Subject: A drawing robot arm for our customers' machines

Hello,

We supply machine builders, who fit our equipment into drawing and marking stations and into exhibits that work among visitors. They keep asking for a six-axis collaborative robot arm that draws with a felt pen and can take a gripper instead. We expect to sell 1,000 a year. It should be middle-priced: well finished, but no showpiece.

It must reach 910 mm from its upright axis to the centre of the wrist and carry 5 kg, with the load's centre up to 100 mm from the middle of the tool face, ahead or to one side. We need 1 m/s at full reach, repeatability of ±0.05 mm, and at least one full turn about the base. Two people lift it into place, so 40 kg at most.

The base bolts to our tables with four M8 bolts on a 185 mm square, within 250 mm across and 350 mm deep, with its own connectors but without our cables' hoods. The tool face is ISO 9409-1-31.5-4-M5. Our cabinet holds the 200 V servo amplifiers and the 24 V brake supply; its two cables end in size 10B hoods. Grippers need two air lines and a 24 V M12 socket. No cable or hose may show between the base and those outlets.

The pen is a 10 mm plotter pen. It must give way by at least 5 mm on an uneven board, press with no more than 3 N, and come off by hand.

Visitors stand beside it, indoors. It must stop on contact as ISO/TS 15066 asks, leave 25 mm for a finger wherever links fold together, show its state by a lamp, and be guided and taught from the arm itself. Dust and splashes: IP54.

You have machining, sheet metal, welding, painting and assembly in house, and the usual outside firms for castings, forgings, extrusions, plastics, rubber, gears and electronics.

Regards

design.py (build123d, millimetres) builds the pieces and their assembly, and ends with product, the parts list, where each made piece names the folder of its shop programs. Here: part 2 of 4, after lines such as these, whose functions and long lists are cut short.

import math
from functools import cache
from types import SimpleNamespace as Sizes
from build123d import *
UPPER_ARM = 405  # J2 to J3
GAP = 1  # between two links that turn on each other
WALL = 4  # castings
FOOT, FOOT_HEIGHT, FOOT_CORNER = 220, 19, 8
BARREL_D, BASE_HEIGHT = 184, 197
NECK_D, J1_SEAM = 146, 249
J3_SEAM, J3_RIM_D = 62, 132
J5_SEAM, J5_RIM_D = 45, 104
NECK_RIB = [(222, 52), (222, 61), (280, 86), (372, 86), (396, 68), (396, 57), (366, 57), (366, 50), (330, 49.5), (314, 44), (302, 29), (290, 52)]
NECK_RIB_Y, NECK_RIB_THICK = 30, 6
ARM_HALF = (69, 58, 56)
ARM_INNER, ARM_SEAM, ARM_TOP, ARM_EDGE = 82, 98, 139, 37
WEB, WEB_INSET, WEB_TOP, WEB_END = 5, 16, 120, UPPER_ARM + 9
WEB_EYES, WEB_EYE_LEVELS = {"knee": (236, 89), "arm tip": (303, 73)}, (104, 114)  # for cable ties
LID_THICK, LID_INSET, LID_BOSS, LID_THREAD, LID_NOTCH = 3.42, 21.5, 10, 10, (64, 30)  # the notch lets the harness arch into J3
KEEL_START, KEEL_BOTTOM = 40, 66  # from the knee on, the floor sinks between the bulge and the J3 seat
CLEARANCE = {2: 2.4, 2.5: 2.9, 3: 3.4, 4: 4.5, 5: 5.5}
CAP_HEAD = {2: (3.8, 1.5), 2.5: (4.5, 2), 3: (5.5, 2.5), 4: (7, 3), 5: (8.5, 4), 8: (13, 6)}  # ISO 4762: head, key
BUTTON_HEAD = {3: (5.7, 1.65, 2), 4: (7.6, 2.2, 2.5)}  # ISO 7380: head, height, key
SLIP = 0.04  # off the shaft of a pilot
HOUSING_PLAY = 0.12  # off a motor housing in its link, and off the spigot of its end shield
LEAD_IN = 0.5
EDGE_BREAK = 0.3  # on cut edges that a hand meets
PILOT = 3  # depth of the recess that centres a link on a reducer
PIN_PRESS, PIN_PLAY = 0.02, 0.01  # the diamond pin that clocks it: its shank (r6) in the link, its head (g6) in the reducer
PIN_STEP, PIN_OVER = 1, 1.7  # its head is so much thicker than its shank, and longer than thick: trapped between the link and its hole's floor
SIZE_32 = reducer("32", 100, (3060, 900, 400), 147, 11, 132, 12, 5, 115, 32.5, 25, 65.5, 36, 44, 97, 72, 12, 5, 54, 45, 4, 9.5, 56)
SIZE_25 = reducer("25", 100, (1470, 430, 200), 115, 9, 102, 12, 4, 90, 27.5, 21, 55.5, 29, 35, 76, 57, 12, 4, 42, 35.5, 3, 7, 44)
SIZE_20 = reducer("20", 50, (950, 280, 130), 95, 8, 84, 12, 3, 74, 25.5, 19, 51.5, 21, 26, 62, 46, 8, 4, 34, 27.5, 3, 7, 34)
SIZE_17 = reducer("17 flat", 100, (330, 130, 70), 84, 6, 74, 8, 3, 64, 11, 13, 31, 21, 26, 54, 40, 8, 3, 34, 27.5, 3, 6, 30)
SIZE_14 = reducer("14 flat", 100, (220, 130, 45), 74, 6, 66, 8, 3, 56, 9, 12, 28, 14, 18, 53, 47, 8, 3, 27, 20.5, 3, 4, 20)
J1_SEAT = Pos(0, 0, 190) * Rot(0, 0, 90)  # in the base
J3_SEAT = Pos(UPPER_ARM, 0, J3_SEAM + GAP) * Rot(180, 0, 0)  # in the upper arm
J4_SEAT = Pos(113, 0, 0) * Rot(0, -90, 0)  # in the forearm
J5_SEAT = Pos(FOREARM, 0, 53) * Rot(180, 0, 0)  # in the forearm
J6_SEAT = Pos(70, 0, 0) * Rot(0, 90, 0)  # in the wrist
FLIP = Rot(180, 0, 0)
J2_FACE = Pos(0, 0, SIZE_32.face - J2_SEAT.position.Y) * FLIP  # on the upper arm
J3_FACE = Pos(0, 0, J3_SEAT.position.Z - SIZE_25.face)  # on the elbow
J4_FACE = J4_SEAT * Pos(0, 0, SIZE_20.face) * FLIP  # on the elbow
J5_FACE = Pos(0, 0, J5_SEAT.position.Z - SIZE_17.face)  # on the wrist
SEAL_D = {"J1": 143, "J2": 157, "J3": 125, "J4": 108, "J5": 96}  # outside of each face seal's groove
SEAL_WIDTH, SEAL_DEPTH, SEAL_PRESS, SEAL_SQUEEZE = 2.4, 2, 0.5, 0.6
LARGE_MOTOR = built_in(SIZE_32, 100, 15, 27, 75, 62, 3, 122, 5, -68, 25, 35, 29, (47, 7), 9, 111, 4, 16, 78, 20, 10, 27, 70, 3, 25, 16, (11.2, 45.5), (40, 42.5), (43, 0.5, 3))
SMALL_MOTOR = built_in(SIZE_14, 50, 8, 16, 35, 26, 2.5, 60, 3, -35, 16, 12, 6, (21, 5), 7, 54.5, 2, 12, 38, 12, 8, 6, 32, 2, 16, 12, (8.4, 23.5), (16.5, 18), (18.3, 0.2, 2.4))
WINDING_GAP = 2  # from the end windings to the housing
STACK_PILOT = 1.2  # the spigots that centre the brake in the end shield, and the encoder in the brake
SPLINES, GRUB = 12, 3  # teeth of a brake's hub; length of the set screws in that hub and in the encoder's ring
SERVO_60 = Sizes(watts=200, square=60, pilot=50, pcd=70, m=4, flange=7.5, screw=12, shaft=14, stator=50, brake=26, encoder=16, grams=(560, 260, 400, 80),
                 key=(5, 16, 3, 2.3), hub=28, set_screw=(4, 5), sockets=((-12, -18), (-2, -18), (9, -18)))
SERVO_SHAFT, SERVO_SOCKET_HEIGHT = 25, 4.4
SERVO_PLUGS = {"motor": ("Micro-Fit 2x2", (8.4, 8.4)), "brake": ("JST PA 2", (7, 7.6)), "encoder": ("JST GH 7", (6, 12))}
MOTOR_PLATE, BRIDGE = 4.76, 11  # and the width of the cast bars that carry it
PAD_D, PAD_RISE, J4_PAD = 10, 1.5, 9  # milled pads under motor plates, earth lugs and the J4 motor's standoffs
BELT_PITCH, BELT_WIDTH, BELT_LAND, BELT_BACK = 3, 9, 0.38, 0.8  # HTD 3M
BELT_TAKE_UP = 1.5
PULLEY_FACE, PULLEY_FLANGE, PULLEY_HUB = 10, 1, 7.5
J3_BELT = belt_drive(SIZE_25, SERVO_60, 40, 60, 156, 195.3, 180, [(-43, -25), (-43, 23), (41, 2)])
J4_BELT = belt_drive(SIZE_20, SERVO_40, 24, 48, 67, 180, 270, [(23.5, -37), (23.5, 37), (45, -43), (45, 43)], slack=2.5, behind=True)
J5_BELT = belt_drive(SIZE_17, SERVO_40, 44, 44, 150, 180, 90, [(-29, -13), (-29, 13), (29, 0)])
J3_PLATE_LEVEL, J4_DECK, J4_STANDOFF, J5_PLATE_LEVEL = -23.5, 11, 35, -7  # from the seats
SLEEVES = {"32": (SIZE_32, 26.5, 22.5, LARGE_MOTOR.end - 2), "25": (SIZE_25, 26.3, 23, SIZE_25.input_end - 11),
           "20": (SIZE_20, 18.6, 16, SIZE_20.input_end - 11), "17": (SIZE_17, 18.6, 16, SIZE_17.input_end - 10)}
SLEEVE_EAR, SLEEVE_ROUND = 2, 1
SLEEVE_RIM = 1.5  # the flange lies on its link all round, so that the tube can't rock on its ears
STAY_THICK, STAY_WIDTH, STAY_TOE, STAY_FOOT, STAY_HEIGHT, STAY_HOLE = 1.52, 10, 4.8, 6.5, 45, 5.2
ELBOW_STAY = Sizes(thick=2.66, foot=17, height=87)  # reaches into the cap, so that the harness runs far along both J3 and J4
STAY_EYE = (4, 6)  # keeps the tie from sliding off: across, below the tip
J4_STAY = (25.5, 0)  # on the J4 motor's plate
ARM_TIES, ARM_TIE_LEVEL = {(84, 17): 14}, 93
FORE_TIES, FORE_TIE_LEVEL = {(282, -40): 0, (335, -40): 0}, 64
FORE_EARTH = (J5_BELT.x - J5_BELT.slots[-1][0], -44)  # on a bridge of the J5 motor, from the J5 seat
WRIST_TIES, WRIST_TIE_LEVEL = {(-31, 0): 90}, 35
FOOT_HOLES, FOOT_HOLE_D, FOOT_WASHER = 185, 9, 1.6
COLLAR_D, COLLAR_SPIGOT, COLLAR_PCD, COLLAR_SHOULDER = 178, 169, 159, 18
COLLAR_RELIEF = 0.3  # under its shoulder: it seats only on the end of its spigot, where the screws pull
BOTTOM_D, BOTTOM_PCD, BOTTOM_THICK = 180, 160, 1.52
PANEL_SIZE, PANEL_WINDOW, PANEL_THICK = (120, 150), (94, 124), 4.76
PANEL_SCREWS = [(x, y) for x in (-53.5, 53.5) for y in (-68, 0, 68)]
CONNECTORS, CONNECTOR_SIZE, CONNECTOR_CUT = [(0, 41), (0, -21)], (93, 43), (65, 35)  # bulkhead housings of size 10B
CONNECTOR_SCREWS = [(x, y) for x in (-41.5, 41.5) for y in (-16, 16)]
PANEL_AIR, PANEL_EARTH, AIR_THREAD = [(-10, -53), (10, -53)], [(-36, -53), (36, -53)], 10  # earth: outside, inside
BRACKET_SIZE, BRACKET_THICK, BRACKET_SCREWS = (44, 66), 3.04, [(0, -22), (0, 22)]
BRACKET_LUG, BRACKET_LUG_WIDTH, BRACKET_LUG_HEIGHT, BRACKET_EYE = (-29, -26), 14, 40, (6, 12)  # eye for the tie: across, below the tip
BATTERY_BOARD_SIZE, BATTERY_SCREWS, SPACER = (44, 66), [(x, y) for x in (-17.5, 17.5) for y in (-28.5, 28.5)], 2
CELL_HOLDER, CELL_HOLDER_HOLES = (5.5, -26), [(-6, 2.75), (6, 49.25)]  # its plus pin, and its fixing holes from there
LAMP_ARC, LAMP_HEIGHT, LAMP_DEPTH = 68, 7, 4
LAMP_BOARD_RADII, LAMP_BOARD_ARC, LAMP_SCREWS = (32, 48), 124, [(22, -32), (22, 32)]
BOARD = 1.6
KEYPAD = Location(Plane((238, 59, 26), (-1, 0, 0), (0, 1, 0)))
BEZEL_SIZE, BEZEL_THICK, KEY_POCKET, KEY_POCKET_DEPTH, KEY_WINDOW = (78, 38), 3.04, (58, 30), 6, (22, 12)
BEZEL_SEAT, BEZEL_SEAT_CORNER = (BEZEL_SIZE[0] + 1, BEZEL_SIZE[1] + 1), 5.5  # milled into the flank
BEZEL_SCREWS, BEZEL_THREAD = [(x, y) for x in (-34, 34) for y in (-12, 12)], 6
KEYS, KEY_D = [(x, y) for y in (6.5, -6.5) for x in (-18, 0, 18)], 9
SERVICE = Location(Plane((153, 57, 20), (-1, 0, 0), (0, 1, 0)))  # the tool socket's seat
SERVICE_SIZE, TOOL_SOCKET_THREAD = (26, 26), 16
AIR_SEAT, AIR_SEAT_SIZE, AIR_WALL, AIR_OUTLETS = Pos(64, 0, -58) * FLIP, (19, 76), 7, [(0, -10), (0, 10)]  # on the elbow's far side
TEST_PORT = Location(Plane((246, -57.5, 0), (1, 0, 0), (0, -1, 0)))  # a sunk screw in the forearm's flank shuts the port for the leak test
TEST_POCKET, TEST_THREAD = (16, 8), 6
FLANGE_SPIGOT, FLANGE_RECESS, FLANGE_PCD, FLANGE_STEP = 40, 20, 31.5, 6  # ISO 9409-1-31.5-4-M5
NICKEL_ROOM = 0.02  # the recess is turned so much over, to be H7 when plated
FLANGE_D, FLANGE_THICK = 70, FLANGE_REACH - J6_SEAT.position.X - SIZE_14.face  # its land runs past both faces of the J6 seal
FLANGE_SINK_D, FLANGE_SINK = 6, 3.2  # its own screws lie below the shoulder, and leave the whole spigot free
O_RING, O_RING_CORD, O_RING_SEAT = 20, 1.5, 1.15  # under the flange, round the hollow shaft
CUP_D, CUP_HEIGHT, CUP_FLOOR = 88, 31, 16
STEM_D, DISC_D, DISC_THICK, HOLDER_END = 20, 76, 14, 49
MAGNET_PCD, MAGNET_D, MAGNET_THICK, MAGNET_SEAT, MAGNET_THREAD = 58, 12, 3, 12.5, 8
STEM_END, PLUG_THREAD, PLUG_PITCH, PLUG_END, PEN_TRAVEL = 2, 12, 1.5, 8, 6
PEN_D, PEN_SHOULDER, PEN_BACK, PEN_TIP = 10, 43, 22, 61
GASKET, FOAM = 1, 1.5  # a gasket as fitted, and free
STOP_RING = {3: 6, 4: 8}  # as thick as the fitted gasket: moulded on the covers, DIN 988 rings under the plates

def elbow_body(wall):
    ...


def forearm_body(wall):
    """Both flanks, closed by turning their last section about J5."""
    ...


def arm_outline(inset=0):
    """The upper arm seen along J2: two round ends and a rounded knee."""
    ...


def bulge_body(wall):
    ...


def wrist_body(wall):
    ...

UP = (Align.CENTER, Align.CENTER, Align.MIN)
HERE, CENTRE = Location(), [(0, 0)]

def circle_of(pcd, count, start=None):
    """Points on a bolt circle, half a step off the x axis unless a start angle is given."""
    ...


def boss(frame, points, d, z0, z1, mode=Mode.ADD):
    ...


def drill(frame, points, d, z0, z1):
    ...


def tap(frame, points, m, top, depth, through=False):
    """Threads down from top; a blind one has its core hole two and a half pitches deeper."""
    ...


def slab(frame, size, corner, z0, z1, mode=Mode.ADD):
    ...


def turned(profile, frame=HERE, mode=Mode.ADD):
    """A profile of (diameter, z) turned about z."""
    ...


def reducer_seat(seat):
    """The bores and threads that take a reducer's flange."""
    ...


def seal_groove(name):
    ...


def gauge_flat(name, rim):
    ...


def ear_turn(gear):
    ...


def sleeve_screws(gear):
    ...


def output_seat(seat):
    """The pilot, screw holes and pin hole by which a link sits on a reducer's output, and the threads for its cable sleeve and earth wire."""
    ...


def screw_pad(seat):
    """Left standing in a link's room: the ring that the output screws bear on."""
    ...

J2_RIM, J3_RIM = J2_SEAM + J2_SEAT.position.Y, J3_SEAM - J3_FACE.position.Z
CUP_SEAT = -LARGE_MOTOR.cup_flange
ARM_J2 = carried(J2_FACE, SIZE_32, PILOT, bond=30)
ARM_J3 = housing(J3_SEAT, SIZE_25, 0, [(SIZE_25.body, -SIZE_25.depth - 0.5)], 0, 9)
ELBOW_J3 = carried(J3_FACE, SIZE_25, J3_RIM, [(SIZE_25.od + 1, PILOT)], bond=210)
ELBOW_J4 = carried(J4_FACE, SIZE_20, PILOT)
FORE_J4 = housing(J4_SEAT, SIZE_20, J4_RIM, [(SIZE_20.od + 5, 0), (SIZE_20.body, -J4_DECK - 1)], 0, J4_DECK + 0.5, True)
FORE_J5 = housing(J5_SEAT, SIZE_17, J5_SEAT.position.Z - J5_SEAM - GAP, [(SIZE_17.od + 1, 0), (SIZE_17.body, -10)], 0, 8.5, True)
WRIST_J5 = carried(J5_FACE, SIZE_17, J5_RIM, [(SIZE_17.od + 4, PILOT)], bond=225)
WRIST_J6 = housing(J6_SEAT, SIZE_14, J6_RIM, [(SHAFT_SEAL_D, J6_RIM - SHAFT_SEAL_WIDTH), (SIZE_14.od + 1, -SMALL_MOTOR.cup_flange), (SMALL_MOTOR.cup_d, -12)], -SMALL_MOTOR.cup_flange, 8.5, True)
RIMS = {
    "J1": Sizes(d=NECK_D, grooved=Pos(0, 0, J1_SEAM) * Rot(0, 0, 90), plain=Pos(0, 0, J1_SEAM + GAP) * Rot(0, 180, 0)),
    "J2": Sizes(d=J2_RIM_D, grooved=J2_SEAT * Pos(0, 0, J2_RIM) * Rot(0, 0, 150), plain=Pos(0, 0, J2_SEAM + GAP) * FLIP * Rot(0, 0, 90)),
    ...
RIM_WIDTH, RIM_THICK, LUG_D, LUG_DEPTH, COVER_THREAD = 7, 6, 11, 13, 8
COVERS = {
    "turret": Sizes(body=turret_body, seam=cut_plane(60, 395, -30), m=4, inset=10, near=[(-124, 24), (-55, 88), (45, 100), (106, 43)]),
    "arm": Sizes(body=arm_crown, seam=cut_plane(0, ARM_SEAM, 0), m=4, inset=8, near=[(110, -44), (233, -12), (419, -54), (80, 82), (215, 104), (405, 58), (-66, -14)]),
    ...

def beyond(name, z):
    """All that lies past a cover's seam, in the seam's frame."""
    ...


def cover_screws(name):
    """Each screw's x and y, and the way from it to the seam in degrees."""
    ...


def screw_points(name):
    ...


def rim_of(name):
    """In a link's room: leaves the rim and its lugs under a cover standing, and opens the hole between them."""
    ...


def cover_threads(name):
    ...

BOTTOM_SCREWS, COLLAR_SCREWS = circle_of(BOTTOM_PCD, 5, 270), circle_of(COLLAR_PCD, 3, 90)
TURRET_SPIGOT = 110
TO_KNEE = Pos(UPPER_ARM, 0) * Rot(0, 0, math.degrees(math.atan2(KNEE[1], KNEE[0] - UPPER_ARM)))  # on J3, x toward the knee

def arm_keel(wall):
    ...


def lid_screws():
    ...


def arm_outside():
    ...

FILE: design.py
@cache
def arm_web():
    """The sides of the box: a deep wall round J2 and on to J3, where it stands on a shelf over the reducer. Bosses along its top take the lid's screws."""
    foot = ARM_INNER + 1
    with BuildPart() as web:
        with BuildSketch(Plane.XY.offset(foot)):
            add(arm_outline(WEB_INSET))
            add(arm_outline(WEB_INSET + WEB), mode=Mode.SUBTRACT)
        extrude(amount=WEB_TOP - foot, dir=(0, 0, 1))
        with BuildSketch(Plane.XY.offset(foot)):
            add(arm_outline(WALL))
            add(arm_outline(WEB_INSET + 1), mode=Mode.SUBTRACT)
            with Locations(TO_KNEE):
                Rectangle(SIZE_25.body, J3_RIM_D, mode=Mode.INTERSECT)
        extrude(amount=ARM_SEAM - 1 - foot, dir=(0, 0, 1))
        split(bisect_by=Plane.YZ.offset(WEB_END), keep=Keep.BOTTOM)
        boss(HERE, lid_screws(), LID_BOSS, WEB_TOP - LID_THREAD - 4, WEB_TOP)
        for x, y, way in cover_screws("arm"):  # each lug runs into the wall
            if x < UPPER_ARM - ARM_HALF[2]:
                slab(Pos(x, y) * Rot(0, 0, way) * Pos(-6.5, 0), (6.5, WEB), 0, ARM_SEAM - LUG_DEPTH + 0.5, ARM_SEAM - 1)
        for x, y in WEB_EYES.values():
            drill(Pos(x, y) * Rot(90, 0, 0), [(0, z) for z in WEB_EYE_LEVELS], 6, -WEB - 2, WEB + 2)
    return web.part


@cache
def arm_room():
    with BuildPart() as room:
        extrude(Pos(0, 0, ARM_INNER + WALL) * arm_outline(WALL + 1), 20, dir=(0, 0, 1))
        add(bulge_body(WALL))
        with BuildPart():  # the keel is hollow up to the J3 seat
            add(arm_keel(WEB))
            drill(TO_KNEE, CENTRE, J3_RIM_D - 6, KEEL_BOTTOM, ARM_SEAM)
        rim_of("arm")
        drill(HERE, CENTRE, TURRET_SPIGOT + 4, ARM_INNER, J2_FACE.position.Z + SIZE_32.plate - 1)
        screw_pad(ARM_J2)
        slab(J3_SEAT * Pos(J3_BELT.x, J3_BELT.y), (SERVO_60.square + 6, SERVO_60.square + 3), 6, J3_PLATE_LEVEL, J3_PLATE_LEVEL + 12)
        for (x, y), side in zip(J3_BELT.screws, (-1, 1, 0)):  # two brackets and a bridge carry the J3 motor's plate; its mated plugs sink between the brackets
            slab(J3_SEAT * Pos(x, y + side * (100 - BRIDGE / 2), PAD_RISE), (BRIDGE, 200), 5, J3_PLATE_LEVEL, J3_PLATE_LEVEL + WALL + 2, Mode.SUBTRACT)
        drill(J3_SEAT, J3_BELT.screws, PAD_D, J3_PLATE_LEVEL, J3_PLATE_LEVEL + 12)
        drill(HERE, ARM_TIES, LUG_D - 2, ARM_INNER, ARM_TIE_LEVEL)
    return room.part


def lamp_window():
    """The lens's place in the rim at the upper arm's tip: x from J3, and the width."""
    half = math.radians(LAMP_ARC / 2)
    return ARM_HALF[2] * math.cos(half) - 12, 2 * round(ARM_HALF[2] * math.sin(half))


def make_upper_arm():
    with BuildPart() as arm:
        add(arm_outside())
        add(arm_room(), mode=Mode.SUBTRACT)
        add(arm_web())
        output_seat(ARM_J2)
        reducer_seat(ARM_J3)
        start, width = lamp_window()
        slab(Pos(UPPER_ARM + start + 20, 0), (40, width), 0, ARM_SEAM - LAMP_HEIGHT, ARM_SEAM, Mode.SUBTRACT)
        tap(J3_SEAT * FLIP, [(x, -y) for x, y in J3_BELT.screws], 4, -J3_PLATE_LEVEL, COVER_THREAD)
        tap(HERE, ARM_TIES, 3, ARM_TIE_LEVEL, 7)
        tap(HERE, lid_screws(), 5, WEB_TOP, LID_THREAD)
        cover_threads("arm")
        gauge_flat("J2", RIMS["J2"].plain)
        gauge_flat("J3", RIMS["J3"].plain)
    return arm.part


@cache
def elbow_room():
    with BuildPart() as room:
        add(elbow_body(WALL))
        split(bisect_by=Plane(J4_FACE).offset(1 - SIZE_20.plate), keep=Keep.BOTTOM)
        split(bisect_by=Plane(J3_FACE).offset(1 - SIZE_25.plate), keep=Keep.BOTTOM)
        rim_of("elbow")
        drill(J3_FACE, CENTRE, J3_RIM_D, 1 - SIZE_25.plate, J3_RIM)
        screw_pad(ELBOW_J3)
        screw_pad(ELBOW_J4)
        slab(AIR_SEAT, (AIR_SEAT_SIZE[0] + 8, AIR_SEAT_SIZE[1]), 4, -AIR_WALL, 8, Mode.SUBTRACT)
    return room.part


def make_elbow():
    with BuildPart() as elbow:
        add(elbow_body(0))
        split(bisect_by=Plane(COVERS["elbow"].seam), keep=Keep.BOTTOM)
        add(elbow_room(), mode=Mode.SUBTRACT)
        output_seat(ELBOW_J3)
        output_seat(ELBOW_J4)
        seal_groove("J3")
        gauge_flat("J3", RIMS["J3"].grooved)
        gauge_flat("J4", RIMS["J4"].plain)
        cover_threads("elbow")
        slab(AIR_SEAT, AIR_SEAT_SIZE, 0, 0, 10, Mode.SUBTRACT)
        drill(AIR_SEAT, AIR_OUTLETS, AIR_THREAD, -AIR_WALL - 1, 1)
    return elbow.part


J5_BOSS = J5_RIM_D - 3


@cache
def forearm_outside():
    with BuildPart() as outside:
        add(forearm_body(0))
        boss(J5_SEAT * Rot(0, 0, 45), CENTRE, J5_BOSS, FORE_J5.top, -8)
    return outside.part


@cache
def forearm_room():
    with BuildPart() as room:
        add(forearm_body(WALL))
        split(bisect_by=Plane(J4_SEAT).offset(1 - J4_DECK), keep=Keep.BOTTOM)
        rim_of("forearm")
        rim_of("belly")
        drill(J4_SEAT, J4_BELT.screws, J4_PAD, -J4_DECK, 0)
        drill(J5_SEAT, CENTRE, J5_BOSS + 6, -8, 10)
        for x in {x for x, _ in J5_BELT.screws}:  # two bridges carry the J5 motor's plate
            slab(J5_SEAT * Pos(x, 0), (BRIDGE, 200), 0, J5_PLATE_LEVEL + PAD_RISE, J5_PLATE_LEVEL + 12, Mode.SUBTRACT)
        drill(J5_SEAT, [*J5_BELT.screws, FORE_EARTH], PAD_D, J5_PLATE_LEVEL, J5_PLATE_LEVEL + 6)
        slab(TEST_PORT, (TEST_POCKET[0] + 6, TEST_POCKET[1] + 6), 6, -TEST_THREAD, 5, Mode.SUBTRACT)
        for x, y in FORE_TIES:  # each boss runs into the rib
            slab(Pos(x, y + 3.5), (LUG_D - 2, 16), 4, J5_SEAM + 5, FORE_TIE_LEVEL, Mode.SUBTRACT)
        slab(KEYPAD, BEZEL_SIZE, 6, -KEY_POCKET_DEPTH - 3.5, 5, Mode.SUBTRACT)
        slab(KEYPAD, (BEZEL_SEAT[0] + 2 * WALL, BEZEL_SEAT[1] + 2 * WALL), BEZEL_SEAT_CORNER + WALL, -WALL, 5, Mode.SUBTRACT)  # a full wall behind the bezel's seat and round it
        slab(SERVICE, (SERVICE_SIZE[0] + 4, SERVICE_SIZE[1] + 4), 8, -6, 5, Mode.SUBTRACT)
    return room.part


@cache
def neck_ribs():
    with BuildPart() as ribs:
        with BuildSketch(Plane.XZ.offset(NECK_RIB_Y), Plane.XZ.offset(-NECK_RIB_Y)):
            Polygon(*NECK_RIB, align=None)
        extrude(amount=NECK_RIB_THICK / 2, both=True)
    return ribs.solids()


def make_forearm():
    with BuildPart() as forearm:
        add(forearm_outside())
        for name in ("forearm", "belly"):
            add(COVERS[name].seam * beyond(name, 0), mode=Mode.SUBTRACT)
        add(forearm_room(), mode=Mode.SUBTRACT)
        add(neck_ribs())
        reducer_seat(FORE_J4)
        reducer_seat(FORE_J5)
        tap(J4_SEAT, J4_BELT.screws, 4, 0, J4_DECK + 0.5, through=True)
        tap(J5_SEAT * FLIP, [(x, -y) for x, y in J5_BELT.screws], 4, -J5_PLATE_LEVEL, COVER_THREAD)
        tap(HERE, FORE_TIES, 3, FORE_TIE_LEVEL, 7)
        tap(J5_SEAT * Pos(*FORE_EARTH) * FLIP, CENTRE, 3, -J5_PLATE_LEVEL, 7)
        seal_groove("J4")
        gauge_flat("J4", RIMS["J4"].grooved)
        gauge_flat("J5", RIMS["J5"].plain)
        with BuildSketch(Plane(TEST_PORT)):
            SlotOverall(*TEST_POCKET)
        extrude(amount=6, mode=Mode.SUBTRACT)
        tap(TEST_PORT, CENTRE, 3, 0, TEST_THREAD + 0.5, through=True)
        slab(KEYPAD, BEZEL_SEAT, BEZEL_SEAT_CORNER, 0, 8, Mode.SUBTRACT)
        slab(KEYPAD, KEY_POCKET, 4.5, -KEY_POCKET_DEPTH, 1, Mode.SUBTRACT)
        slab(KEYPAD, KEY_WINDOW, 4.5, -KEY_POCKET_DEPTH - 5, 0, Mode.SUBTRACT)
        tap(KEYPAD, BEZEL_SCREWS, 3, 0, BEZEL_THREAD)
        slab(SERVICE, SERVICE_SIZE, 8, 0, 8, Mode.SUBTRACT)
        drill(SERVICE, CENTRE, TOOL_SOCKET_THREAD, -7, 1)
        cover_threads("forearm")
        cover_threads("belly")
    return forearm.part


@cache
def wrist_room():
    with BuildPart() as room:
        add(wrist_body(WALL))
        split(bisect_by=Plane(J5_FACE).offset(1 - SIZE_17.plate), keep=Keep.BOTTOM)
        split(bisect_by=Plane(J6_SEAT).offset(-11), keep=Keep.BOTTOM)
        rim_of("wrist")
        boss(J6_SEAT, CENTRE, SMALL_MOTOR.cup_d + 3, -11, SMALL_MOTOR.brake_top - 4)
        screw_pad(WRIST_J5)
    return room.part


def make_wrist():
    with BuildPart() as wrist:
        add(wrist_body(0))
        split(bisect_by=Plane(COVERS["wrist"].seam), keep=Keep.BOTTOM)
        add(wrist_room(), mode=Mode.SUBTRACT)
        output_seat(WRIST_J5)
        reducer_seat(WRIST_J6)
        seal_groove("J5")
        gauge_flat("J5", RIMS["J5"].grooved)
        gauge_flat("J6", RIMS["J6"].plain)
        tap(J5_FACE, WRIST_TIES, 3, PILOT, PILOT + SIZE_17.plate, through=True)
        cover_threads("wrist")
    return wrist.part


# ---------------------------------------------------------------- turned pieces
COLLAR_FOOT, COLLAR_BORE = J1_SEAT.position.Z + CUP_SEAT, NECK_D - 10


def turned_collar():
    spigot, bore, ledge = (COLLAR_SPIGOT - 2 * SLIP) / 2, COLLAR_BORE / 2, BASE_HEIGHT + COLLAR_RELIEF
    with BuildPart() as collar:
        with BuildSketch(Plane.XZ) as profile:
            Polygon((SIZE_32.od / 2 + 0.75, COLLAR_FOOT), (spigot - LEAD_IN, COLLAR_FOOT), (spigot, COLLAR_FOOT + LEAD_IN), (spigot, ledge), (COLLAR_D / 2 - EDGE_BREAK, ledge),
                    (COLLAR_D / 2, ledge + EDGE_BREAK), (COLLAR_D / 2, BASE_HEIGHT + 2), (NECK_D / 2, BASE_HEIGHT + COLLAR_SHOULDER), (NECK_D / 2, J1_SEAM - EDGE_BREAK),
                    (NECK_D / 2 - EDGE_BREAK, J1_SEAM), (bore + LEAD_IN, J1_SEAM), (bore, J1_SEAM - LEAD_IN),
                    (bore, BASE_HEIGHT + 13.25), (SIZE_32.od / 2 + 0.75, BASE_HEIGHT + 7), align=None)
            fillet(profile.vertices().sort_by_distance((NECK_D / 2, BASE_HEIGHT + COLLAR_SHOULDER))[0], 16)
        revolve(axis=Axis.Z)
    return collar.part


def make_collar():
    with BuildPart() as collar:
        add(turned_collar())
        tap(FLIP, [(x, -y) for x, y in COLLAR_SCREWS], 4, -COLLAR_FOOT, 10)
        seal_groove("J1")
        gauge_flat("J1", RIMS["J1"].grooved)
    return collar.part


def shield_screws(motor):
    return circle_of(motor.shield_pcd, 6 if motor is LARGE_MOTOR else 4, 0 if motor is LARGE_MOTOR else 45)


POST_TURN = Rot(0, 0, 270)  # where the stator's socket stands


def post_window(motor):
    """Where that socket passes the end shield: place, size, corner."""
    side, radius = motor.post
    return POST_TURN * Pos(radius, 0), (side + 1.4, side + 3), 2.5


def motor_housing(motor):
    gear, outer, ledge = motor.gear, motor.cup_d - HOUSING_PLAY, motor.d - 2 * (motor.rim - WINDING_GAP)
    with BuildPart() as cup:
        turned([(gear.body + 1, 0), (gear.od, 0), (gear.od, -motor.cup_flange), (outer, -motor.cup_flange), (outer, motor.cup_end + LEAD_IN), (outer - 1, motor.cup_end),
                (motor.d + 1, motor.cup_end), (motor.d, motor.cup_end + LEAD_IN), (motor.d, motor.stack_top), (ledge, motor.stack_top), (ledge, -gear.depth - 1),
                (gear.body, -gear.depth - 1), (gear.body, -LEAD_IN)])
        drill(HERE, circle_of(gear.pcd, gear.bolts), CLEARANCE[gear.m], 0, -motor.cup_flange)
        tap(FLIP, shield_screws(motor), motor.shield_m, -motor.cup_end, motor.shield_screw - motor.shield + 1.5)
    return cup.part


def rotor_shaft(motor):
    gear, seat = motor.gear, motor.bore - SLIP
    with BuildPart() as shaft:
        turned([(gear.in_d + 0.6, gear.input_end + PILOT), (motor.bore + 4, gear.input_end + PILOT), (motor.bore + 4, motor.stack_top), (seat, motor.stack_top),
                (seat, motor.hub_end + 0.3), (seat - 0.6, motor.hub_end), (motor.shaft + 2, motor.hub_end), (motor.shaft + 2, motor.bearing_top), (motor.shaft + 0.01, motor.bearing_top),
                (motor.shaft + 0.01, motor.encoder_top - 0.7), (motor.shaft - 0.6, motor.encoder_top - 1), (motor.ring_bore - SLIP, motor.encoder_top - 1),
                (motor.ring_bore - SLIP, motor.end + 2.8), (motor.ring_bore - 0.6, motor.end + 2.5), (motor.shaft_bore, motor.end + 2.5), (motor.shaft_bore, gear.input_end),
                (gear.in_d, gear.input_end), (gear.in_d, gear.input_end + PILOT - 0.3)])
        drill(HERE, circle_of(gear.in_pcd, 6), gear.in_m + 0.3, gear.input_end, motor.hub_end)
        slab(Pos(motor.flat + 5, 0), (10, motor.shaft), 0, motor.end, motor.brake_top - 1, Mode.SUBTRACT)  # the flat that drives the brake's hub
        slab(Pos(motor.ring_flat + 5, 0), (10, motor.shaft), 0, motor.end, motor.encoder_top - 1, Mode.SUBTRACT)  # and that for the set screw of the encoder's ring
    return shaft.part


def end_shield(motor):
    race = motor.bearing[0] + SLIP  # bored through: the reducer locates the shaft, so the outer ring slides, and the brake is centred behind it
    with BuildPart() as shield:
        turned([(motor.cup_d - 0.3, motor.cup_end), (motor.cup_d - 0.3, motor.brake_top), (race + 0.6, motor.brake_top), (race, motor.brake_top + 0.3),
                (race, motor.bearing_top - LEAD_IN), (race + 1, motor.bearing_top), (motor.d - 6, motor.bearing_top), (motor.d - 6, motor.cup_end + 2), (motor.d - 1, motor.cup_end + 2),
                (motor.d - HOUSING_PLAY, motor.cup_end + 2 - LEAD_IN), (motor.d - HOUSING_PLAY, motor.cup_end)])
        drill(HERE, shield_screws(motor), motor.shield_m + 0.3, motor.cup_end, motor.brake_top)
        drill(HERE, circle_of(motor.brake_pcd, 3), motor.brake_m, motor.bearing_top, motor.brake_top)
        slab(*post_window(motor), motor.brake_top, motor.cup_end + 2, Mode.SUBTRACT)
    return shield.part


def make_large_motor_housing():
    return motor_housing(LARGE_MOTOR)


def make_small_motor_housing():
    return motor_housing(SMALL_MOTOR)


def make_large_rotor_shaft():
    return rotor_shaft(LARGE_MOTOR)


def make_small_rotor_shaft():
    return rotor_shaft(SMALL_MOTOR)


def make_large_end_shield():
    return end_shield(LARGE_MOTOR)


def make_small_end_shield():
    return end_shield(SMALL_MOTOR)


def sleeve(size):
    """It keeps the cables off the spinning shaft. It tapers by half a degree, and its cored flange is seated on the carried link and screwed down by two ears."""
    gear, outer, bore, end = SLEEVES[size]
    low, top, eye = gear.face + gear.plate - 4, gear.face + gear.plate, gear.eye - 0.2
    rim, taper = eye + 2 * SLEEVE_RIM, 2 * (top - end) * math.tan(math.radians(0.55))
    with BuildPart() as tube:
        turned([(bore, end), (outer - 0.6, end), (outer, end + 0.3), (outer + taper, top - 2.5), (outer + taper + 2.5, top), (eye - 4, top), (eye - 3.8, low), (eye - 1.2, low),
                (eye - 0.2, low + LEAD_IN), (eye, top + SLEEVE_EAR), (bore + taper + 6, top + SLEEVE_EAR), (bore + taper + 1.8, top), (bore + taper, top - 2.5)])
        fillet(tube.faces().filter_by(Plane.XY).sort_by(Axis.Z)[-2].edges(), SLEEVE_ROUND)
        turned([(eye - 2, top), (rim - 0.1, top), (rim, top + SLEEVE_EAR), (eye - 2, top + SLEEVE_EAR)])
        with BuildSketch(Plane.XY.offset(top)):
            SlotCenterToCenter(gear.out_pcd, 7, rotation=-ear_turn(gear))
            Circle(eye / 2 - 1, mode=Mode.SUBTRACT)
        extrude(amount=SLEEVE_EAR)
        drill(FLIP, sleeve_screws(gear), CLEARANCE[3], -top, -top - SLEEVE_EAR)
    return tube.part


def make_sleeve_32():
    return sleeve("32")


def make_sleeve_25():
    return sleeve("25")


def make_sleeve_20():
    return sleeve("20")


def make_sleeve_17():
    return sleeve("17")


FLANGE_SCREWS, FLANGE_DOWEL = circle_of(FLANGE_PCD, 4), [(FLANGE_PCD / 2, 0)]

def make_tool_flange():
    gear, back, ring, recess = SIZE_14, -FLANGE_THICK, O_RING + 2 * O_RING_CORD + 0.2, FLANGE_RECESS + NICKEL_ROOM
    with BuildPart() as flange:
        turned([(0, -5), (recess, -5), (recess, -LEAD_IN), (recess + 1, 0), (FLANGE_SPIGOT - 1, 0), (FLANGE_SPIGOT - 0.02, -LEAD_IN),
                (FLANGE_SPIGOT - 0.02, -FLANGE_STEP), (FLANGE_D - 1, -FLANGE_STEP), (FLANGE_D, -FLANGE_STEP - LEAD_IN), (FLANGE_D, back - 0.8), (FLANGE_D - 1.2, back - 2),
                (gear.out_d + 1, back - 2), (gear.out_d, back - 2 + LEAD_IN), (gear.out_d, back), (ring, back), (ring, back + O_RING_SEAT), (gear.eye - 1, back + O_RING_SEAT),
                (gear.eye - 1, back + 2), (0, back + 2)])
        drill(HERE, circle_of(gear.out_pcd, gear.out_bolts), CLEARANCE[gear.out_m], back, 0)
        drill(HERE, circle_of(gear.out_pcd, gear.out_bolts), FLANGE_SINK_D, -FLANGE_STEP - FLANGE_SINK, 0)
        drill(HERE, [(gear.out_pcd / 2, 0)], gear.out_m - PIN_STEP, back, 0)
        drill(HERE, FLANGE_SCREWS + FLANGE_DOWEL, 5, back, 0)
    return flange.part


CUP_SKIRT, CUP_RECESS, CUP_GRIP, PEN_BORE = 7, 5, 8, PLUG_THREAD - PLUG_PITCH


def magnet_seats(face):
    drill(face, circle_of(MAGNET_PCD, 3), MAGNET_SEAT, 0, -MAGNET_THICK)
    tap(face, circle_of(MAGNET_PCD, 3), 3, -MAGNET_THICK, MAGNET_THREAD)


def make_tool_cup():
    with BuildPart() as cup:
        turned([(STEM_D + 0.3, 0), (FLANGE_SPIGOT + 0.1, 0), (FLANGE_SPIGOT + 0.1, LEAD_IN - CUP_RECESS), (FLANGE_SPIGOT + 1, -CUP_RECESS), (FLANGE_D + 4, -CUP_RECESS),
                (FLANGE_D + 4, -CUP_SKIRT), (CUP_D - 1, -CUP_SKIRT),
                (CUP_D, LEAD_IN - CUP_SKIRT), (CUP_D, CUP_HEIGHT - 1.5), (CUP_D - 3, CUP_HEIGHT), (DISC_D + 4, CUP_HEIGHT), (DISC_D + 1, CUP_FLOOR), (STEM_D + 1.3, CUP_FLOOR), (STEM_D + 0.3, CUP_FLOOR - LEAD_IN)])
        drill(HERE, FLANGE_SCREWS, CLEARANCE[5], 0, CUP_GRIP)
        drill(HERE, FLANGE_SCREWS, 9, CUP_GRIP, CUP_FLOOR)
        drill(HERE, FLANGE_DOWEL, 5, 0, 7)
        magnet_seats(Pos(0, 0, CUP_FLOOR))
    return cup.part


def make_pen_holder():
    disc = CUP_FLOOR + DISC_THICK
    with BuildPart() as holder:
        turned([(PEN_BORE, STEM_END), (STEM_D - 3, STEM_END), (STEM_D, 5), (STEM_D, CUP_FLOOR), (DISC_D - 2, CUP_FLOOR), (DISC_D, CUP_FLOOR + 1), (DISC_D, disc - 1), (DISC_D - 2, disc),
                (STEM_D + 12, disc + 2), (STEM_D + 2, disc + 7), (STEM_D + 2, HOLDER_END - 4), (STEM_D - 6, HOLDER_END), (6.2, HOLDER_END), (6.2, PEN_SHOULDER), (PEN_D + 0.2, PEN_SHOULDER), (PEN_D + 0.2, PLUG_END + 6), (PEN_BORE, PLUG_END + 6)])
        magnet_seats(Pos(0, 0, CUP_FLOOR) * FLIP)
        drill(HERE, CENTRE, PLUG_THREAD, STEM_END, PLUG_END + 2 * PLUG_PITCH)
    return holder.part


# ---------------------------------------------------------------- sheet pieces
def make_bottom_plate():
    with BuildPart() as plate:
        boss(HERE, CENTRE, BOTTOM_D, 0, BOTTOM_THICK)
        drill(HERE, BOTTOM_SCREWS, CLEARANCE[4], 0, BOTTOM_THICK)
    return plate.part


def make_bottom_gasket():
    with BuildPart() as seal:
        with BuildSketch():
            Circle(BOTTOM_D / 2)
            Circle(BOTTOM_D / 2 - 6, mode=Mode.SUBTRACT)
            with PolarLocations(BOTTOM_PCD / 2 + 1, len(BOTTOM_SCREWS), 270):
                SlotCenterToCenter(2, STOP_RING[4] + 5.4)
        extrude(amount=FOAM)
        drill(HERE, BOTTOM_SCREWS, STOP_RING[4] - 1, 0, FOAM)
    return seal.part


PANEL_THREADS = [(x + u, y + v) for x, y in CONNECTORS for u, v in CONNECTOR_SCREWS]


def make_connector_panel():
    with BuildPart() as panel:
        slab(HERE, PANEL_SIZE, 6, 0, PANEL_THICK)
        for x, y in CONNECTORS:
            slab(Pos(x, y), CONNECTOR_CUT, 2, 0, PANEL_THICK, Mode.SUBTRACT)
        drill(HERE, PANEL_SCREWS, CLEARANCE[4], 0, PANEL_THICK)
        drill(HERE, PANEL_THREADS + PANEL_EARTH, 4, 0, PANEL_THICK)
        drill(HERE, PANEL_AIR, AIR_THREAD, 0, PANEL_THICK)
    return panel.part


def make_panel_gasket():
    with BuildPart() as seal:
        slab(HERE, PANEL_SIZE, 6, 0, FOAM)
        slab(HERE, PANEL_WINDOW, 10, 0, FOAM, Mode.SUBTRACT)
        drill(HERE, PANEL_SCREWS, STOP_RING[4] - 1.2, 0, FOAM)
    return seal.part


def motor_plate(drive, corners, stays=()):
    """The belt is tensioned by sliding this plate in its slots."""
    servo = drive.servo
    with BuildPart() as plate:
        with BuildSketch() as outline:
            Polygon(*corners, align=None)
            fillet(outline.vertices(), 3)
            Circle(servo.pilot / 2 + 0.15, mode=Mode.SUBTRACT)
            for stay in stays:
                with Locations(stay):
                    Circle(2, mode=Mode.SUBTRACT)
            with Locations(*[Pos(*slot) * Rot(0, 0, drive.toward) * Pos((drive.slack - BELT_TAKE_UP) / 2, 0) for slot in drive.slots]):
                SlotCenterToCenter(drive.slack + BELT_TAKE_UP, CLEARANCE[4] + 0.3, mode=Mode.SUBTRACT)
        extrude(amount=MOTOR_PLATE)
        drill(HERE, circle_of(servo.pcd, 4), servo.m, 0, MOTOR_PLATE)
    return plate.part


def make_j3_motor_plate():
    return motor_plate(J3_BELT, [(-52, -33), (31, -31), (50, -8), (50, 12), (31, 30), (-52, 31)])


def make_j4_motor_plate():
    half = [(-20, -20), (-10, -23), (17, -43), (39, -49), (54, -49), (54, -36), (33, -16)]
    return motor_plate(J4_BELT, half + [(x, -y) for x, y in half[::-1]], [J4_STAY])


def make_j5_motor_plate():
    return motor_plate(J5_BELT, [(-37, -21), (22, -21), (37, -7), (37, 7), (22, 21), (-37, 21)])


def make_arm_lid():
    with BuildPart() as lid:
        with BuildSketch() as outline:
            add(arm_outline(WEB_INSET - 1))
            split(bisect_by=Plane.YZ.offset(WEB_END), keep=Keep.BOTTOM)
            with Locations(TO_KNEE):
                SlotOverall(2 * LID_NOTCH[0], LID_NOTCH[1], mode=Mode.SUBTRACT)
            fillet(outline.vertices().group_by(Axis.X)[-1], 3)
            with Locations(*screw_points("arm")):  # room for the cover's screw wells
                Circle(8, mode=Mode.SUBTRACT)
        extrude(amount=LID_THICK, dir=(0, 0, 1))
        drill(HERE, lid_screws(), CLEARANCE[5], 0, LID_THICK)
    return lid.part


def make_base_bracket():
    (x, y), middle = BRACKET_LUG, BRACKET_THICK / 2
    with BuildPart() as bracket:
        with BuildSketch() as outline:
            Rectangle(*BRACKET_SIZE)
            fillet(outline.vertices().sort_by_distance(BRACKET_LUG)[1:], 3)
        extrude(amount=BRACKET_THICK)
        with BuildSketch(Plane.XZ.offset(-y)):
            with BuildLine():
                FilletPolyline((0, middle), (x + middle, middle), (x + middle, BRACKET_LUG_HEIGHT), radius=BRACKET_THICK + middle)
            trace(line_width=BRACKET_THICK)
        extrude(amount=BRACKET_LUG_WIDTH / 2, both=True)
        drill(Pos(x, y, BRACKET_LUG_HEIGHT - BRACKET_EYE[1]) * Rot(0, 90, 0), CENTRE, BRACKET_EYE[0], 0, BRACKET_THICK)
        drill(HERE, BRACKET_SCREWS, 3, 0, BRACKET_THICK)
        drill(HERE, BATTERY_SCREWS, 2.5, 0, BRACKET_THICK)
    return bracket.part


def make_battery_board():
    with BuildPart() as board:
        slab(HERE, BATTERY_BOARD_SIZE, 3, 0, BOARD)
        drill(HERE, BATTERY_SCREWS, 2.7, 0, BOARD)
        drill(Pos(*CELL_HOLDER), CELL_HOLDER_HOLES, 2.6, 0, BOARD)
    return board.part


def cable_stay(thick, foot, height):
    middle = thick / 2
    with BuildPart() as stay:
        with BuildSketch(Plane.XZ):
            with BuildLine():
                FilletPolyline((-STAY_TOE, middle), (foot + middle, middle), (foot + middle, height), radius=thick + middle)
            trace(line_width=thick)
        extrude(amount=STAY_WIDTH / 2, both=True)
        drill(HERE, CENTRE, STAY_HOLE, 0, thick)
        drill(Pos(foot, 0, height - STAY_EYE[1]) * Rot(0, 90, 0), CENTRE, STAY_EYE[0], 0, thick)
    return stay.part


def make_cable_stay():
    return cable_stay(STAY_THICK, STAY_FOOT, STAY_HEIGHT)


def make_elbow_stay():
    return cable_stay(ELBOW_STAY.thick, ELBOW_STAY.foot, ELBOW_STAY.height)


# ---------------------------------------------------------------- joint seals
def face_seal(name):
    """Drawn free: its foot is squeezed between the walls of its groove, and its lip is bent by the next link."""
    d, inner, lip = SEAL_D[name], SEAL_D[name] - 2 * SEAL_WIDTH, SEAL_DEPTH + GAP + SEAL_SQUEEZE
    with BuildPart() as seal:
        turned([(inner + 0.2, 0), (d - 0.2, 0), (d + SEAL_PRESS, 0.4), (d + SEAL_PRESS, 1.4), (inner + 2.8, 1.4), (inner + 2.8, 1.8), (d - 0.2, lip), (d - 1.8, lip), (inner - SEAL_PRESS, 1.4), (inner - SEAL_PRESS, 0.4)])
    return seal.part


def make_j1_seal():
    return face_seal("J1")


def make_j2_seal():
    return face_seal("J2")


def make_j3_seal():
    return face_seal("J3")


def make_j4_seal():
    return face_seal("J4")


def make_j5_seal():
    return face_seal("J5")


# ---------------------------------------------------------------- lamp and keypad
def make_lamp_lens():
    start, width = lamp_window()
    outer = 2 * ARM_HALF[2] + 1
    with BuildPart() as lens:
        turned([(outer + 0.7, 0), (outer, LAMP_HEIGHT), (outer - 2 * LAMP_DEPTH + 1.2, LAMP_HEIGHT), (outer - 2 * LAMP_DEPTH + 0.7, 0)], Rot(0, 0, 180))
        with BuildSketch():
            with Locations((start + 20, 0)):
                Rectangle(40, width - 0.1)
        extrude(amount=LAMP_HEIGHT, taper=1, mode=Mode.INTERSECT)
    return lens.part


def make_lamp_board():
    inner, outer = LAMP_BOARD_RADII
    with BuildPart() as board:
        with BuildSketch(Plane.XZ.rotated((0, 0, -LAMP_BOARD_ARC / 2))):
            with Locations((inner, 0)):
                Rectangle(outer - inner, BOARD, align=Align.MIN)
        revolve(axis=Axis.Z, revolution_arc=LAMP_BOARD_ARC)
        drill(HERE, LAMP_SCREWS, 2.7, 0, BOARD)
    return board.part


KEY_BOARD_SIZE = (KEY_POCKET[0] - 0.6, KEY_POCKET[1] - 0.6)
KEY_MAT, MAT_SQUEEZE = KEY_POCKET_DEPTH - BOARD, 0.7
KEY_STEM_LEVEL = 2.25  # 0.2 over the switches


def make_keypad_board():
    with BuildPart() as board:
        slab(HERE, KEY_BOARD_SIZE, 4.5, 0, BOARD)
    return board.part


def make_key_mat():
    """Its rim, drawn at its free height, clamps the board and seals the pocket; each key stands over a switch."""
    rim, top = Plane.XY.offset(-MAT_SQUEEZE), KEY_MAT + BEZEL_THICK + 1
    with BuildPart() as mat:
        with BuildSketch(rim):
            RectangleRounded(KEY_POCKET[0] + 0.6, KEY_POCKET[1] + 0.6, 4.8)
        extrude(amount=KEY_MAT + MAT_SQUEEZE, taper=2)
        with BuildSketch(rim):
            RectangleRounded(KEY_BOARD_SIZE[0] - 4, KEY_BOARD_SIZE[1] - 4, 2.5)
        extrude(amount=KEY_MAT + MAT_SQUEEZE - 1.2, taper=2, mode=Mode.SUBTRACT)
        for x, y in KEYS:
            turned([(0, KEY_STEM_LEVEL), (3, KEY_STEM_LEVEL), (3.4, KEY_MAT - 1), (KEY_D, KEY_MAT - 1), (KEY_D - 0.3, top - 0.5), (KEY_D - 1.5, top), (0, top)], Pos(x, y))
    return mat.part


def make_keypad_bezel():
    with BuildPart() as bezel:
        slab(HERE, BEZEL_SIZE, 5, 0, BEZEL_THICK)
        drill(HERE, KEYS, KEY_D + 1, 0, BEZEL_THICK)
        drill(HERE, BEZEL_SCREWS, CLEARANCE[3], 0, BEZEL_THICK)
    return bezel.part


# ---------------------------------------------------------------- bought parts
def hexagon(flats, z0, z1, mode=Mode.ADD):
    with BuildSketch(Plane.XY.offset(z0)) as outline:
        RegularPolygon(flats / 2, 6, major_radius=False)
    extrude(outline.sketch, z1 - z0, mode=mode)


@cache
def make_cap_screw(m, length):
    head, key = CAP_HEAD[m]
    with BuildPart() as screw:
        turned([(0, -length), (m, -length), (m, 0), (head, 0), (head, m), (0, m)])
        hexagon(key, 0.45 * m, m, Mode.SUBTRACT)
    return screw.part


def make_anchor_bolt():
    return make_cap_screw(8, FOOT_HEIGHT + FOOT_WASHER)


@cache
def make_button_screw(m, length):
    head, height, key = BUTTON_HEAD[m]
    with BuildPart() as screw:
        turned([(0, -length), (m, -length), (m, 0), (head, 0), (head, 0.2 * height), (0.8 * head, 0.7 * height), (m, height), (0, height)])
        hexagon(key, 0.4 * height, height, Mode.SUBTRACT)
    return screw.part


def make_ring(bore, d, z0, z1):
    with BuildPart() as ring:
        turned([(bore, z0), (d, z0), (d, z1), (bore, z1)])
    return ring.part


def make_diamond_pin(d):
    """Its shank is pressed into a link, down to the head. The head bears on two lands, across the radius, so that it clocks the link and leaves the centring to the pilot."""
    shank, head, end, tip = d - PIN_STEP + PIN_PRESS, d - PIN_PLAY, -d - 2, d + PIN_OVER
    with BuildPart() as pin:
        turned([(0, end), (shank - 0.4, end), (shank, end + LEAD_IN), (shank, 0), (head, 0), (head, tip - 2 * LEAD_IN), (head - 2 * LEAD_IN, tip), (0, tip)])
        with Locations(*[Rot(0, 0, turn) * Pos(0.9 * d, 0) for turn in (30, 150, 210, 330)]):
            Box(d, d, tip, align=UP, mode=Mode.SUBTRACT)
    return pin.part


def make_lock_washer(m):
    with BuildPart() as washer:
        add(make_ring(round(1.07 * m, 1), 2 * m, 0, 0.8))
        with PolarLocations(m, 8):
            Box(m / 2, 0.9, 2, mode=Mode.SUBTRACT)
    return washer.part


def make_set_screw(m, length):
    with BuildPart() as screw:
        boss(HERE, CENTRE, m, -length, 0)
        hexagon(m / 2, -0.4 * m, 0, Mode.SUBTRACT)
    return screw.part


def make_key(servo):
    width, length, *_ = servo.key
    with BuildPart() as key:
        with BuildSketch():
            SlotOverall(length, width)
        extrude(amount=width)
    return key.part


def key_seat(servo):
    _, length, depth, _ = servo.key
    return Pos(servo.shaft / 2 - depth, 0, SERVO_SHAFT - 1 - length / 2) * Rot(0, 90, 0)


def make_standoff():
    with BuildPart() as post:
        hexagon(7, 0, J4_STANDOFF)
        boss(HERE, CENTRE, 4, -8, 0)
        drill(HERE, CENTRE, 4, J4_STANDOFF - 10, J4_STANDOFF)
    return post.part


def make_reducer_housing(gear):
    top = gear.face - PILOT - 1
    with BuildPart() as case:
        turned([(gear.shaft + 0.9, -gear.depth), (gear.body - 1.6, -gear.depth), (gear.body - SLIP, 0.8 - gear.depth), (gear.body - SLIP, 0), (gear.od, 0), (gear.od, gear.flange),
                (gear.body, gear.flange), (gear.body, top), (gear.out_d + 0.2, top), (gear.out_d + 0.2, 2), (gear.shaft + 0.9, 2)])
        drill(HERE, circle_of(gear.pcd, gear.bolts), gear.m + 0.5, 0, gear.flange)
        if gear is SIZE_25:
            drill(HERE, LAMP_SCREWS, 2.5, -gear.depth, 6 - gear.depth)
    return case.part


def make_reducer_output(gear):
    with BuildPart() as disc:
        turned([(gear.shaft + 0.2, 2.2), (gear.out_d - SLIP, 2.2), (gear.out_d - SLIP, gear.face - LEAD_IN), (gear.out_d - 1, gear.face), (gear.shaft + 0.2, gear.face)])
        drill(HERE, circle_of(gear.out_pcd, gear.out_bolts), gear.out_m, gear.face - 2 * gear.out_m, gear.face)
        drill(HERE, [(gear.out_pcd / 2, 0)], gear.out_m, gear.face - gear.out_m - 2, gear.face)
    return disc.part


def make_reducer_input(gear):
    with BuildPart() as shaft:
        turned([(gear.bore, gear.input_end), (gear.in_d - SLIP, gear.input_end), (gear.in_d - SLIP, -gear.depth - 0.2), (gear.shaft, -gear.depth - 0.2), (gear.shaft, gear.face + 1), (gear.bore, gear.face + 1)])
        drill(HERE, circle_of(gear.in_pcd, 6), gear.in_m, gear.input_end, gear.input_end + 5)
    return shaft.part


def socket(frame, size, z0, z1):
    """A plug's header, open at z1."""
    slab(frame, size, 0, z0, z1)
    slab(frame, (size[0] - 1.2, size[1] - 1.2), 0, z1 - math.copysign(3, z1 - z0), z1, Mode.SUBTRACT)


def make_stator(motor):
    top, bottom, winding = motor.stack_top, motor.stack_top - motor.stack, (motor.length - motor.stack) / 2
    outer, inner = motor.d - 2 * motor.rim, motor.air_d + 2
    side, radius = motor.post
    with BuildPart() as stator:
        turned([(motor.air_d, top), (inner, top), (inner + 2, top + winding), (outer - 2, top + winding), (outer, top), (motor.d - SLIP, top), (motor.d - SLIP, bottom),
                (outer, bottom), (outer - 2, bottom - winding), (inner + 2, bottom - winding), (inner, bottom), (motor.air_d, bottom)])
        slab(POST_TURN * Pos((outer + inner) / 4 + 0.5, 0), (3, side - 1), 0, bottom - 1, motor.cup_end - 2)
        socket(POST_TURN * Pos(radius, 0), (side, side), motor.cup_end - 1, motor.brake_top - 8)
    return stator.part


def make_rotor(motor):
    with BuildPart() as rotor:
        turned([(motor.bore, motor.stack_top), (motor.air_d - 1.2, motor.stack_top), (motor.air_d - 1.2, motor.stack_top - motor.stack), (motor.bore, motor.stack_top - motor.stack)])
        with Locations((0, 0, motor.stack_top - motor.stack / 2)):
            with PolarLocations(motor.air_d / 2, 20):  # gaps between the magnets
                Box(4, 0.8, motor.stack, mode=Mode.SUBTRACT)
    return rotor.part


def side_socket(motor, turn):
    return Rot(0, 0, turn) * Pos(motor.brake_d / 2 + 2.4, 0)


BRAKE_SOCKET, ENCODER_SOCKET = 330, 210


def make_brake(motor):
    """Its own screws hold its steel body on the end shield; its back has a recess and threads for the encoder."""
    top, end, bore, pilot = motor.brake_top, motor.encoder_top, motor.spline[1] + 0.8, motor.bearing[0] - SLIP
    with BuildPart() as brake:
        turned([(bore, top + STACK_PILOT), (pilot - 0.6, top + STACK_PILOT), (pilot, top + STACK_PILOT - 0.3), (pilot, top), (motor.brake_d, top), (motor.brake_d, end),
                (motor.encoder_pilot, end), (motor.encoder_pilot, end + STACK_PILOT + 0.3), (bore, end + STACK_PILOT + 0.3), (bore, top - 4.7), (motor.brake_pcd - 5, top - 4.7),
                (motor.brake_pcd - 5, top - 2.3), (bore, top - 2.3)])
        socket(side_socket(motor, BRAKE_SOCKET), SERVO_PLUGS["brake"][1], end + 8, end)
        drill(HERE, circle_of(motor.brake_pcd, 3), CLEARANCE[motor.brake_m], top, end)
        drill(HERE, circle_of(motor.brake_pcd, 3, 0), motor.brake_m, end + motor.encoder_thread, end)
    return brake.part


def splines(motor, z0, z1, play=0, mode=Mode.ADD):
    root, tip = motor.spline
    with BuildSketch(Plane.XY.offset(z0)) as toothed:
        Circle(root / 2 + play)
        with PolarLocations(root / 2, SPLINES, 180 / SPLINES):
            Rectangle(tip - root + 2 * play, root / 10 + play)
    extrude(toothed.sketch, z1 - z0, mode=mode)


def set_screw_seats(motor):
    """Where the set screws of the brake's hub and of the encoder's ring meet their flats, z outward."""
    return [Pos(x, 0, z) * Rot(0, 90, 0) for x, z in ((motor.flat, motor.brake_top - 7), (motor.ring_flat, (motor.encoder_top + motor.end + 1.5) / 2))]


def make_brake_hub(motor):
    """Its nose stops on the bearing's inner ring; the flat drives it, and a set screw keeps it there."""
    top = motor.brake_top
    with BuildPart() as hub:
        splines(motor, top - 10, top - 1)
        boss(HERE, CENTRE, motor.shaft + 2.6, top - 1, motor.bearing_end)
        drill(HERE, CENTRE, motor.shaft + 0.05, top - 10, motor.bearing_end)
        slab(Pos(motor.flat + 0.55, 0), (1, motor.shaft / 4 + 4), 0, top - 10, top - 2)
        drill(set_screw_seats(motor)[0], CENTRE, motor.brake_m, -1, 6)
    return hub.part


def make_brake_disc(motor):
    """It slides on the hub's splines, and so floats free of both faces when the brake is released."""
    top = motor.brake_top
    with BuildPart() as disc:
        boss(HERE, CENTRE, motor.brake_pcd - 6, top - 4.5, top - 2.5)
        splines(motor, top - 4.5, top - 2.5, 0.08, Mode.SUBTRACT)
    return disc.part


def make_wave_washer(motor):
    """Four waves, drawn as fitted between the brake's spigot and the bearing's outer ring."""
    bore, thick, _ = motor.wave
    low = motor.brake_top + STACK_PILOT
    rise = (motor.bearing_end - low - thick) / 2
    edges = [Edge.make_spline([(x, y, low + rise + rise * math.cos(4 * math.atan2(y, x))) for x, y in circle_of(d, 32, 0)], periodic=True) for d in (bore, motor.bearing[0] - 0.3)]
    with BuildPart() as washer:
        extrude(Face.make_surface_from_curves(*edges), thick, dir=(0, 0, 1))
    return washer.part


def make_encoder(motor):
    """Its metal case is centred in the brake, and notched for the brake's screw heads."""
    top, ring, pilot = motor.encoder_top, motor.shaft + 13, motor.encoder_pilot - SLIP
    with BuildPart() as reader:
        turned([(ring, top + STACK_PILOT), (pilot - 0.6, top + STACK_PILOT), (pilot, top + STACK_PILOT - 0.3), (pilot, top), (motor.brake_d - 1, top), (motor.brake_d - 1, motor.end),
                (motor.encoder_bore, motor.end), (motor.encoder_bore, motor.end + 1), (motor.shaft_bore, motor.end + 2), (ring, motor.end + 2)])
        with BuildSketch(Plane.XY.offset(motor.end)):
            with PolarLocations(motor.brake_pcd / 2 + 3, 3, 60):
                SlotCenterToCenter(6, CAP_HEAD[motor.brake_m][0] + 0.6)
        extrude(amount=motor.encoder, mode=Mode.SUBTRACT)
        socket(side_socket(motor, ENCODER_SOCKET) * Pos(-1.4, 0), SERVO_PLUGS["encoder"][1], top - 1, motor.end)
        drill(HERE, circle_of(motor.brake_pcd, 3, 0), CLEARANCE[motor.brake_m], top, motor.end)
    return reader.part


def make_servo_stator(servo):
    with BuildPart() as case:
        slab(HERE, (servo.square, servo.square), servo.square / 12, -servo.stator, 0)
        with Locations((0, 0, -servo.stator)):
            with PolarLocations(servo.pcd / 2 + 4, 4, 45):  # room for the screws and their key
                Box(CAP_HEAD[servo.m][0] + 8.6, servo.square, servo.stator - servo.flange, align=UP, mode=Mode.SUBTRACT)
        boss(HERE, CENTRE, servo.pilot - SLIP, 0, 2.5)
        drill(HERE, circle_of(servo.pcd, 4), CLEARANCE[servo.m], -servo.flange, 0)
        drill(HERE, CENTRE, servo.shaft + 0.2, -servo.stator, 3)
        drill(HERE, CENTRE, servo.square / 2 + 1, 4 - servo.stator, -10)
        for (y, z), (_, size) in zip(servo.sockets, SERVO_PLUGS.values()):
            socket(Pos(0, y, z) * Rot(0, 90, 0), size, servo.square / 2 - 1, servo.square / 2 + SERVO_SOCKET_HEIGHT)
    return case.part


def make_servo_brake(servo):
    top, d = -servo.stator, servo.square - 4
    with BuildPart() as brake:
        turned([(d - 9, top), (d, top), (d, top - servo.brake), (servo.shaft + 1, top - servo.brake), (servo.shaft + 1, top - 2.4), (d - 9, top - 2.4)])
    return brake.part


def make_servo_encoder(servo):
    top, d = -servo.stator - servo.brake, 0.4 * servo.square + 20
    with BuildPart() as encoder:
        turned([(d - 5, top), (d, top), (d - 1, top - servo.encoder + 2), (d - 5, top - servo.encoder), (0, top - servo.encoder), (0, top - 7), (d - 5, top - 7)])
    return encoder.part


def make_servo_rotor(servo):
    d, drum, disc, back = servo.shaft - 0.02, servo.square / 2, servo.square - 14, -servo.stator - servo.brake
    with BuildPart() as rotor:
        turned([(0, SERVO_SHAFT), (d - 1, SERVO_SHAFT), (d, SERVO_SHAFT - LEAD_IN), (d, -10.2), (drum, -10.2), (drum, 4.2 - servo.stator), (d, 4.2 - servo.stator), (d, -0.2 - servo.stator),
                (disc, -0.2 - servo.stator), (disc, -2.2 - servo.stator), (d, -2.2 - servo.stator), (d, back - 4), (26, back - 4), (26, back - 6), (0, back - 6)])
        add(key_seat(servo) * make_key(servo), mode=Mode.SUBTRACT)
    return rotor.part


def pitch_radius(teeth):
    return teeth * BELT_PITCH / (2 * math.pi)


def pulley_teeth(teeth, z0, z1):
    """HTD 3M grooves, the first on the x axis."""
    with BuildSketch(Plane.XY.offset(z0)) as toothed:
        Circle(pitch_radius(teeth) - BELT_LAND)
        with PolarLocations(pitch_radius(teeth) - BELT_LAND, teeth):
            Polygon((0.3, 1.05), (-1.28, 0.65), (-1.28, -0.65), (0.3, -1.05), align=None, mode=Mode.SUBTRACT)
    extrude(toothed.sketch, z1 - z0)


SET_SCREW_LEVEL = PULLEY_FACE / 2 + PULLEY_FLANGE + PULLEY_HUB / 2


def set_screw_way(drive):
    """The set screw bears on the key. The J4 pulley's hub looks toward its motor, clear of the reducer: there it bears on the shaft."""
    return Rot(0, 0, 90 * drive.behind) * Pos(0, 0, SET_SCREW_LEVEL) * Rot(0, 90, 0)


def make_motor_pulley(drive):
    half, flange = PULLEY_FACE / 2, 2 * pitch_radius(drive.small) + 3
    servo, (width, *_, keyway) = drive.servo, drive.servo.key
    with BuildPart() as pulley:
        pulley_teeth(drive.small, -half, half)
        boss(HERE, CENTRE, flange, half, half + PULLEY_FLANGE)
        boss(HERE, CENTRE, flange, -half, -half - PULLEY_FLANGE)
        boss(HERE, CENTRE, servo.hub, half, half + PULLEY_FLANGE + PULLEY_HUB)
        drill(HERE, CENTRE, servo.shaft, -PULLEY_FACE, 2 * PULLEY_FACE)
        slab(Pos(servo.shaft / 2, 0), (2 * keyway, width), 0, -PULLEY_FACE, 2 * PULLEY_FACE, Mode.SUBTRACT)
        drill(set_screw_way(drive), CENTRE, servo.set_screw[0], 0, 20)
    return pulley.part


def make_reducer_pulley(drive):
    gear, end = drive.gear, drive.gear.input_end - drive.level
    with BuildPart() as pulley:
        pulley_teeth(drive.large, -6, 6)
        if drive.behind:  # a lead-in for the belt
            tips = 2 * (pitch_radius(drive.large) - BELT_LAND)
            turned([(tips - 2, -6), (tips + 1, -6), (tips + 1, -4.2)], mode=Mode.SUBTRACT)
        drill(HERE, CENTRE, gear.in_d, end, 6)
        drill(HERE, CENTRE, gear.in_pcd + 7, end - 4, -6)
        drill(HERE, CENTRE, gear.bore, -6, 6)
        drill(HERE, circle_of(gear.in_pcd, 6), CLEARANCE[gear.in_m], -6, 6)
    return pulley.part


def belt_point(drive, s, h):
    """s along the loop from where it leaves the large pulley, and h outside the pitch line."""
    r1, r2 = pitch_radius(drive.large), pitch_radius(drive.small)
    slant = math.asin((r1 - r2) / drive.span)
    run, wrap = drive.span * math.cos(slant), r2 * (math.pi - 2 * slant)
    if s < run:
        return (r1 + h) * math.sin(slant) + s * math.cos(slant), (r1 + h) * math.cos(slant) - s * math.sin(slant)
    if s < run + wrap:
        t = math.pi / 2 - slant - (s - run) / r2
        return drive.span + (r2 + h) * math.cos(t), (r2 + h) * math.sin(t)
    if s < 2 * run + wrap:
        x, y = belt_point(drive, 2 * run + wrap - s, h)
        return x, -y
    t = slant - math.pi / 2 - (s - 2 * run - wrap) / r1
    return (r1 + h) * math.cos(t), (r1 + h) * math.sin(t)


def make_belt(drive):
    r1, r2 = pitch_radius(drive.large) + BELT_BACK, pitch_radius(drive.small) + BELT_BACK
    sine = (r1 - r2) / drive.span
    (x1, y1), (x2, y2) = [(x + r * sine, r * math.sqrt(1 - sine ** 2)) for x, r in ((0, r1), (drive.span, r2))]
    with BuildPart() as belt:
        with BuildSketch():
            with BuildLine():
                Line((x1, y1), (x2, y2))
                ThreePointArc((x2, y2), (drive.span + r2, 0), (x2, -y2))
                Line((x2, -y2), (x1, -y1))
                ThreePointArc((x1, -y1), (-r1, 0), (x1, y1))
            make_face()
            teeth = [belt_point(drive, (k + 0.5) * BELT_PITCH + u, -BELT_LAND - h) for k in range(drive.teeth) for u, h in ((-0.95, 0), (-0.5, 1.15), (0.5, 1.15), (0.95, 0))]
            Polygon(*teeth[::-1], align=None, mode=Mode.SUBTRACT)
        extrude(amount=BELT_WIDTH / 2, both=True)
    return belt.part
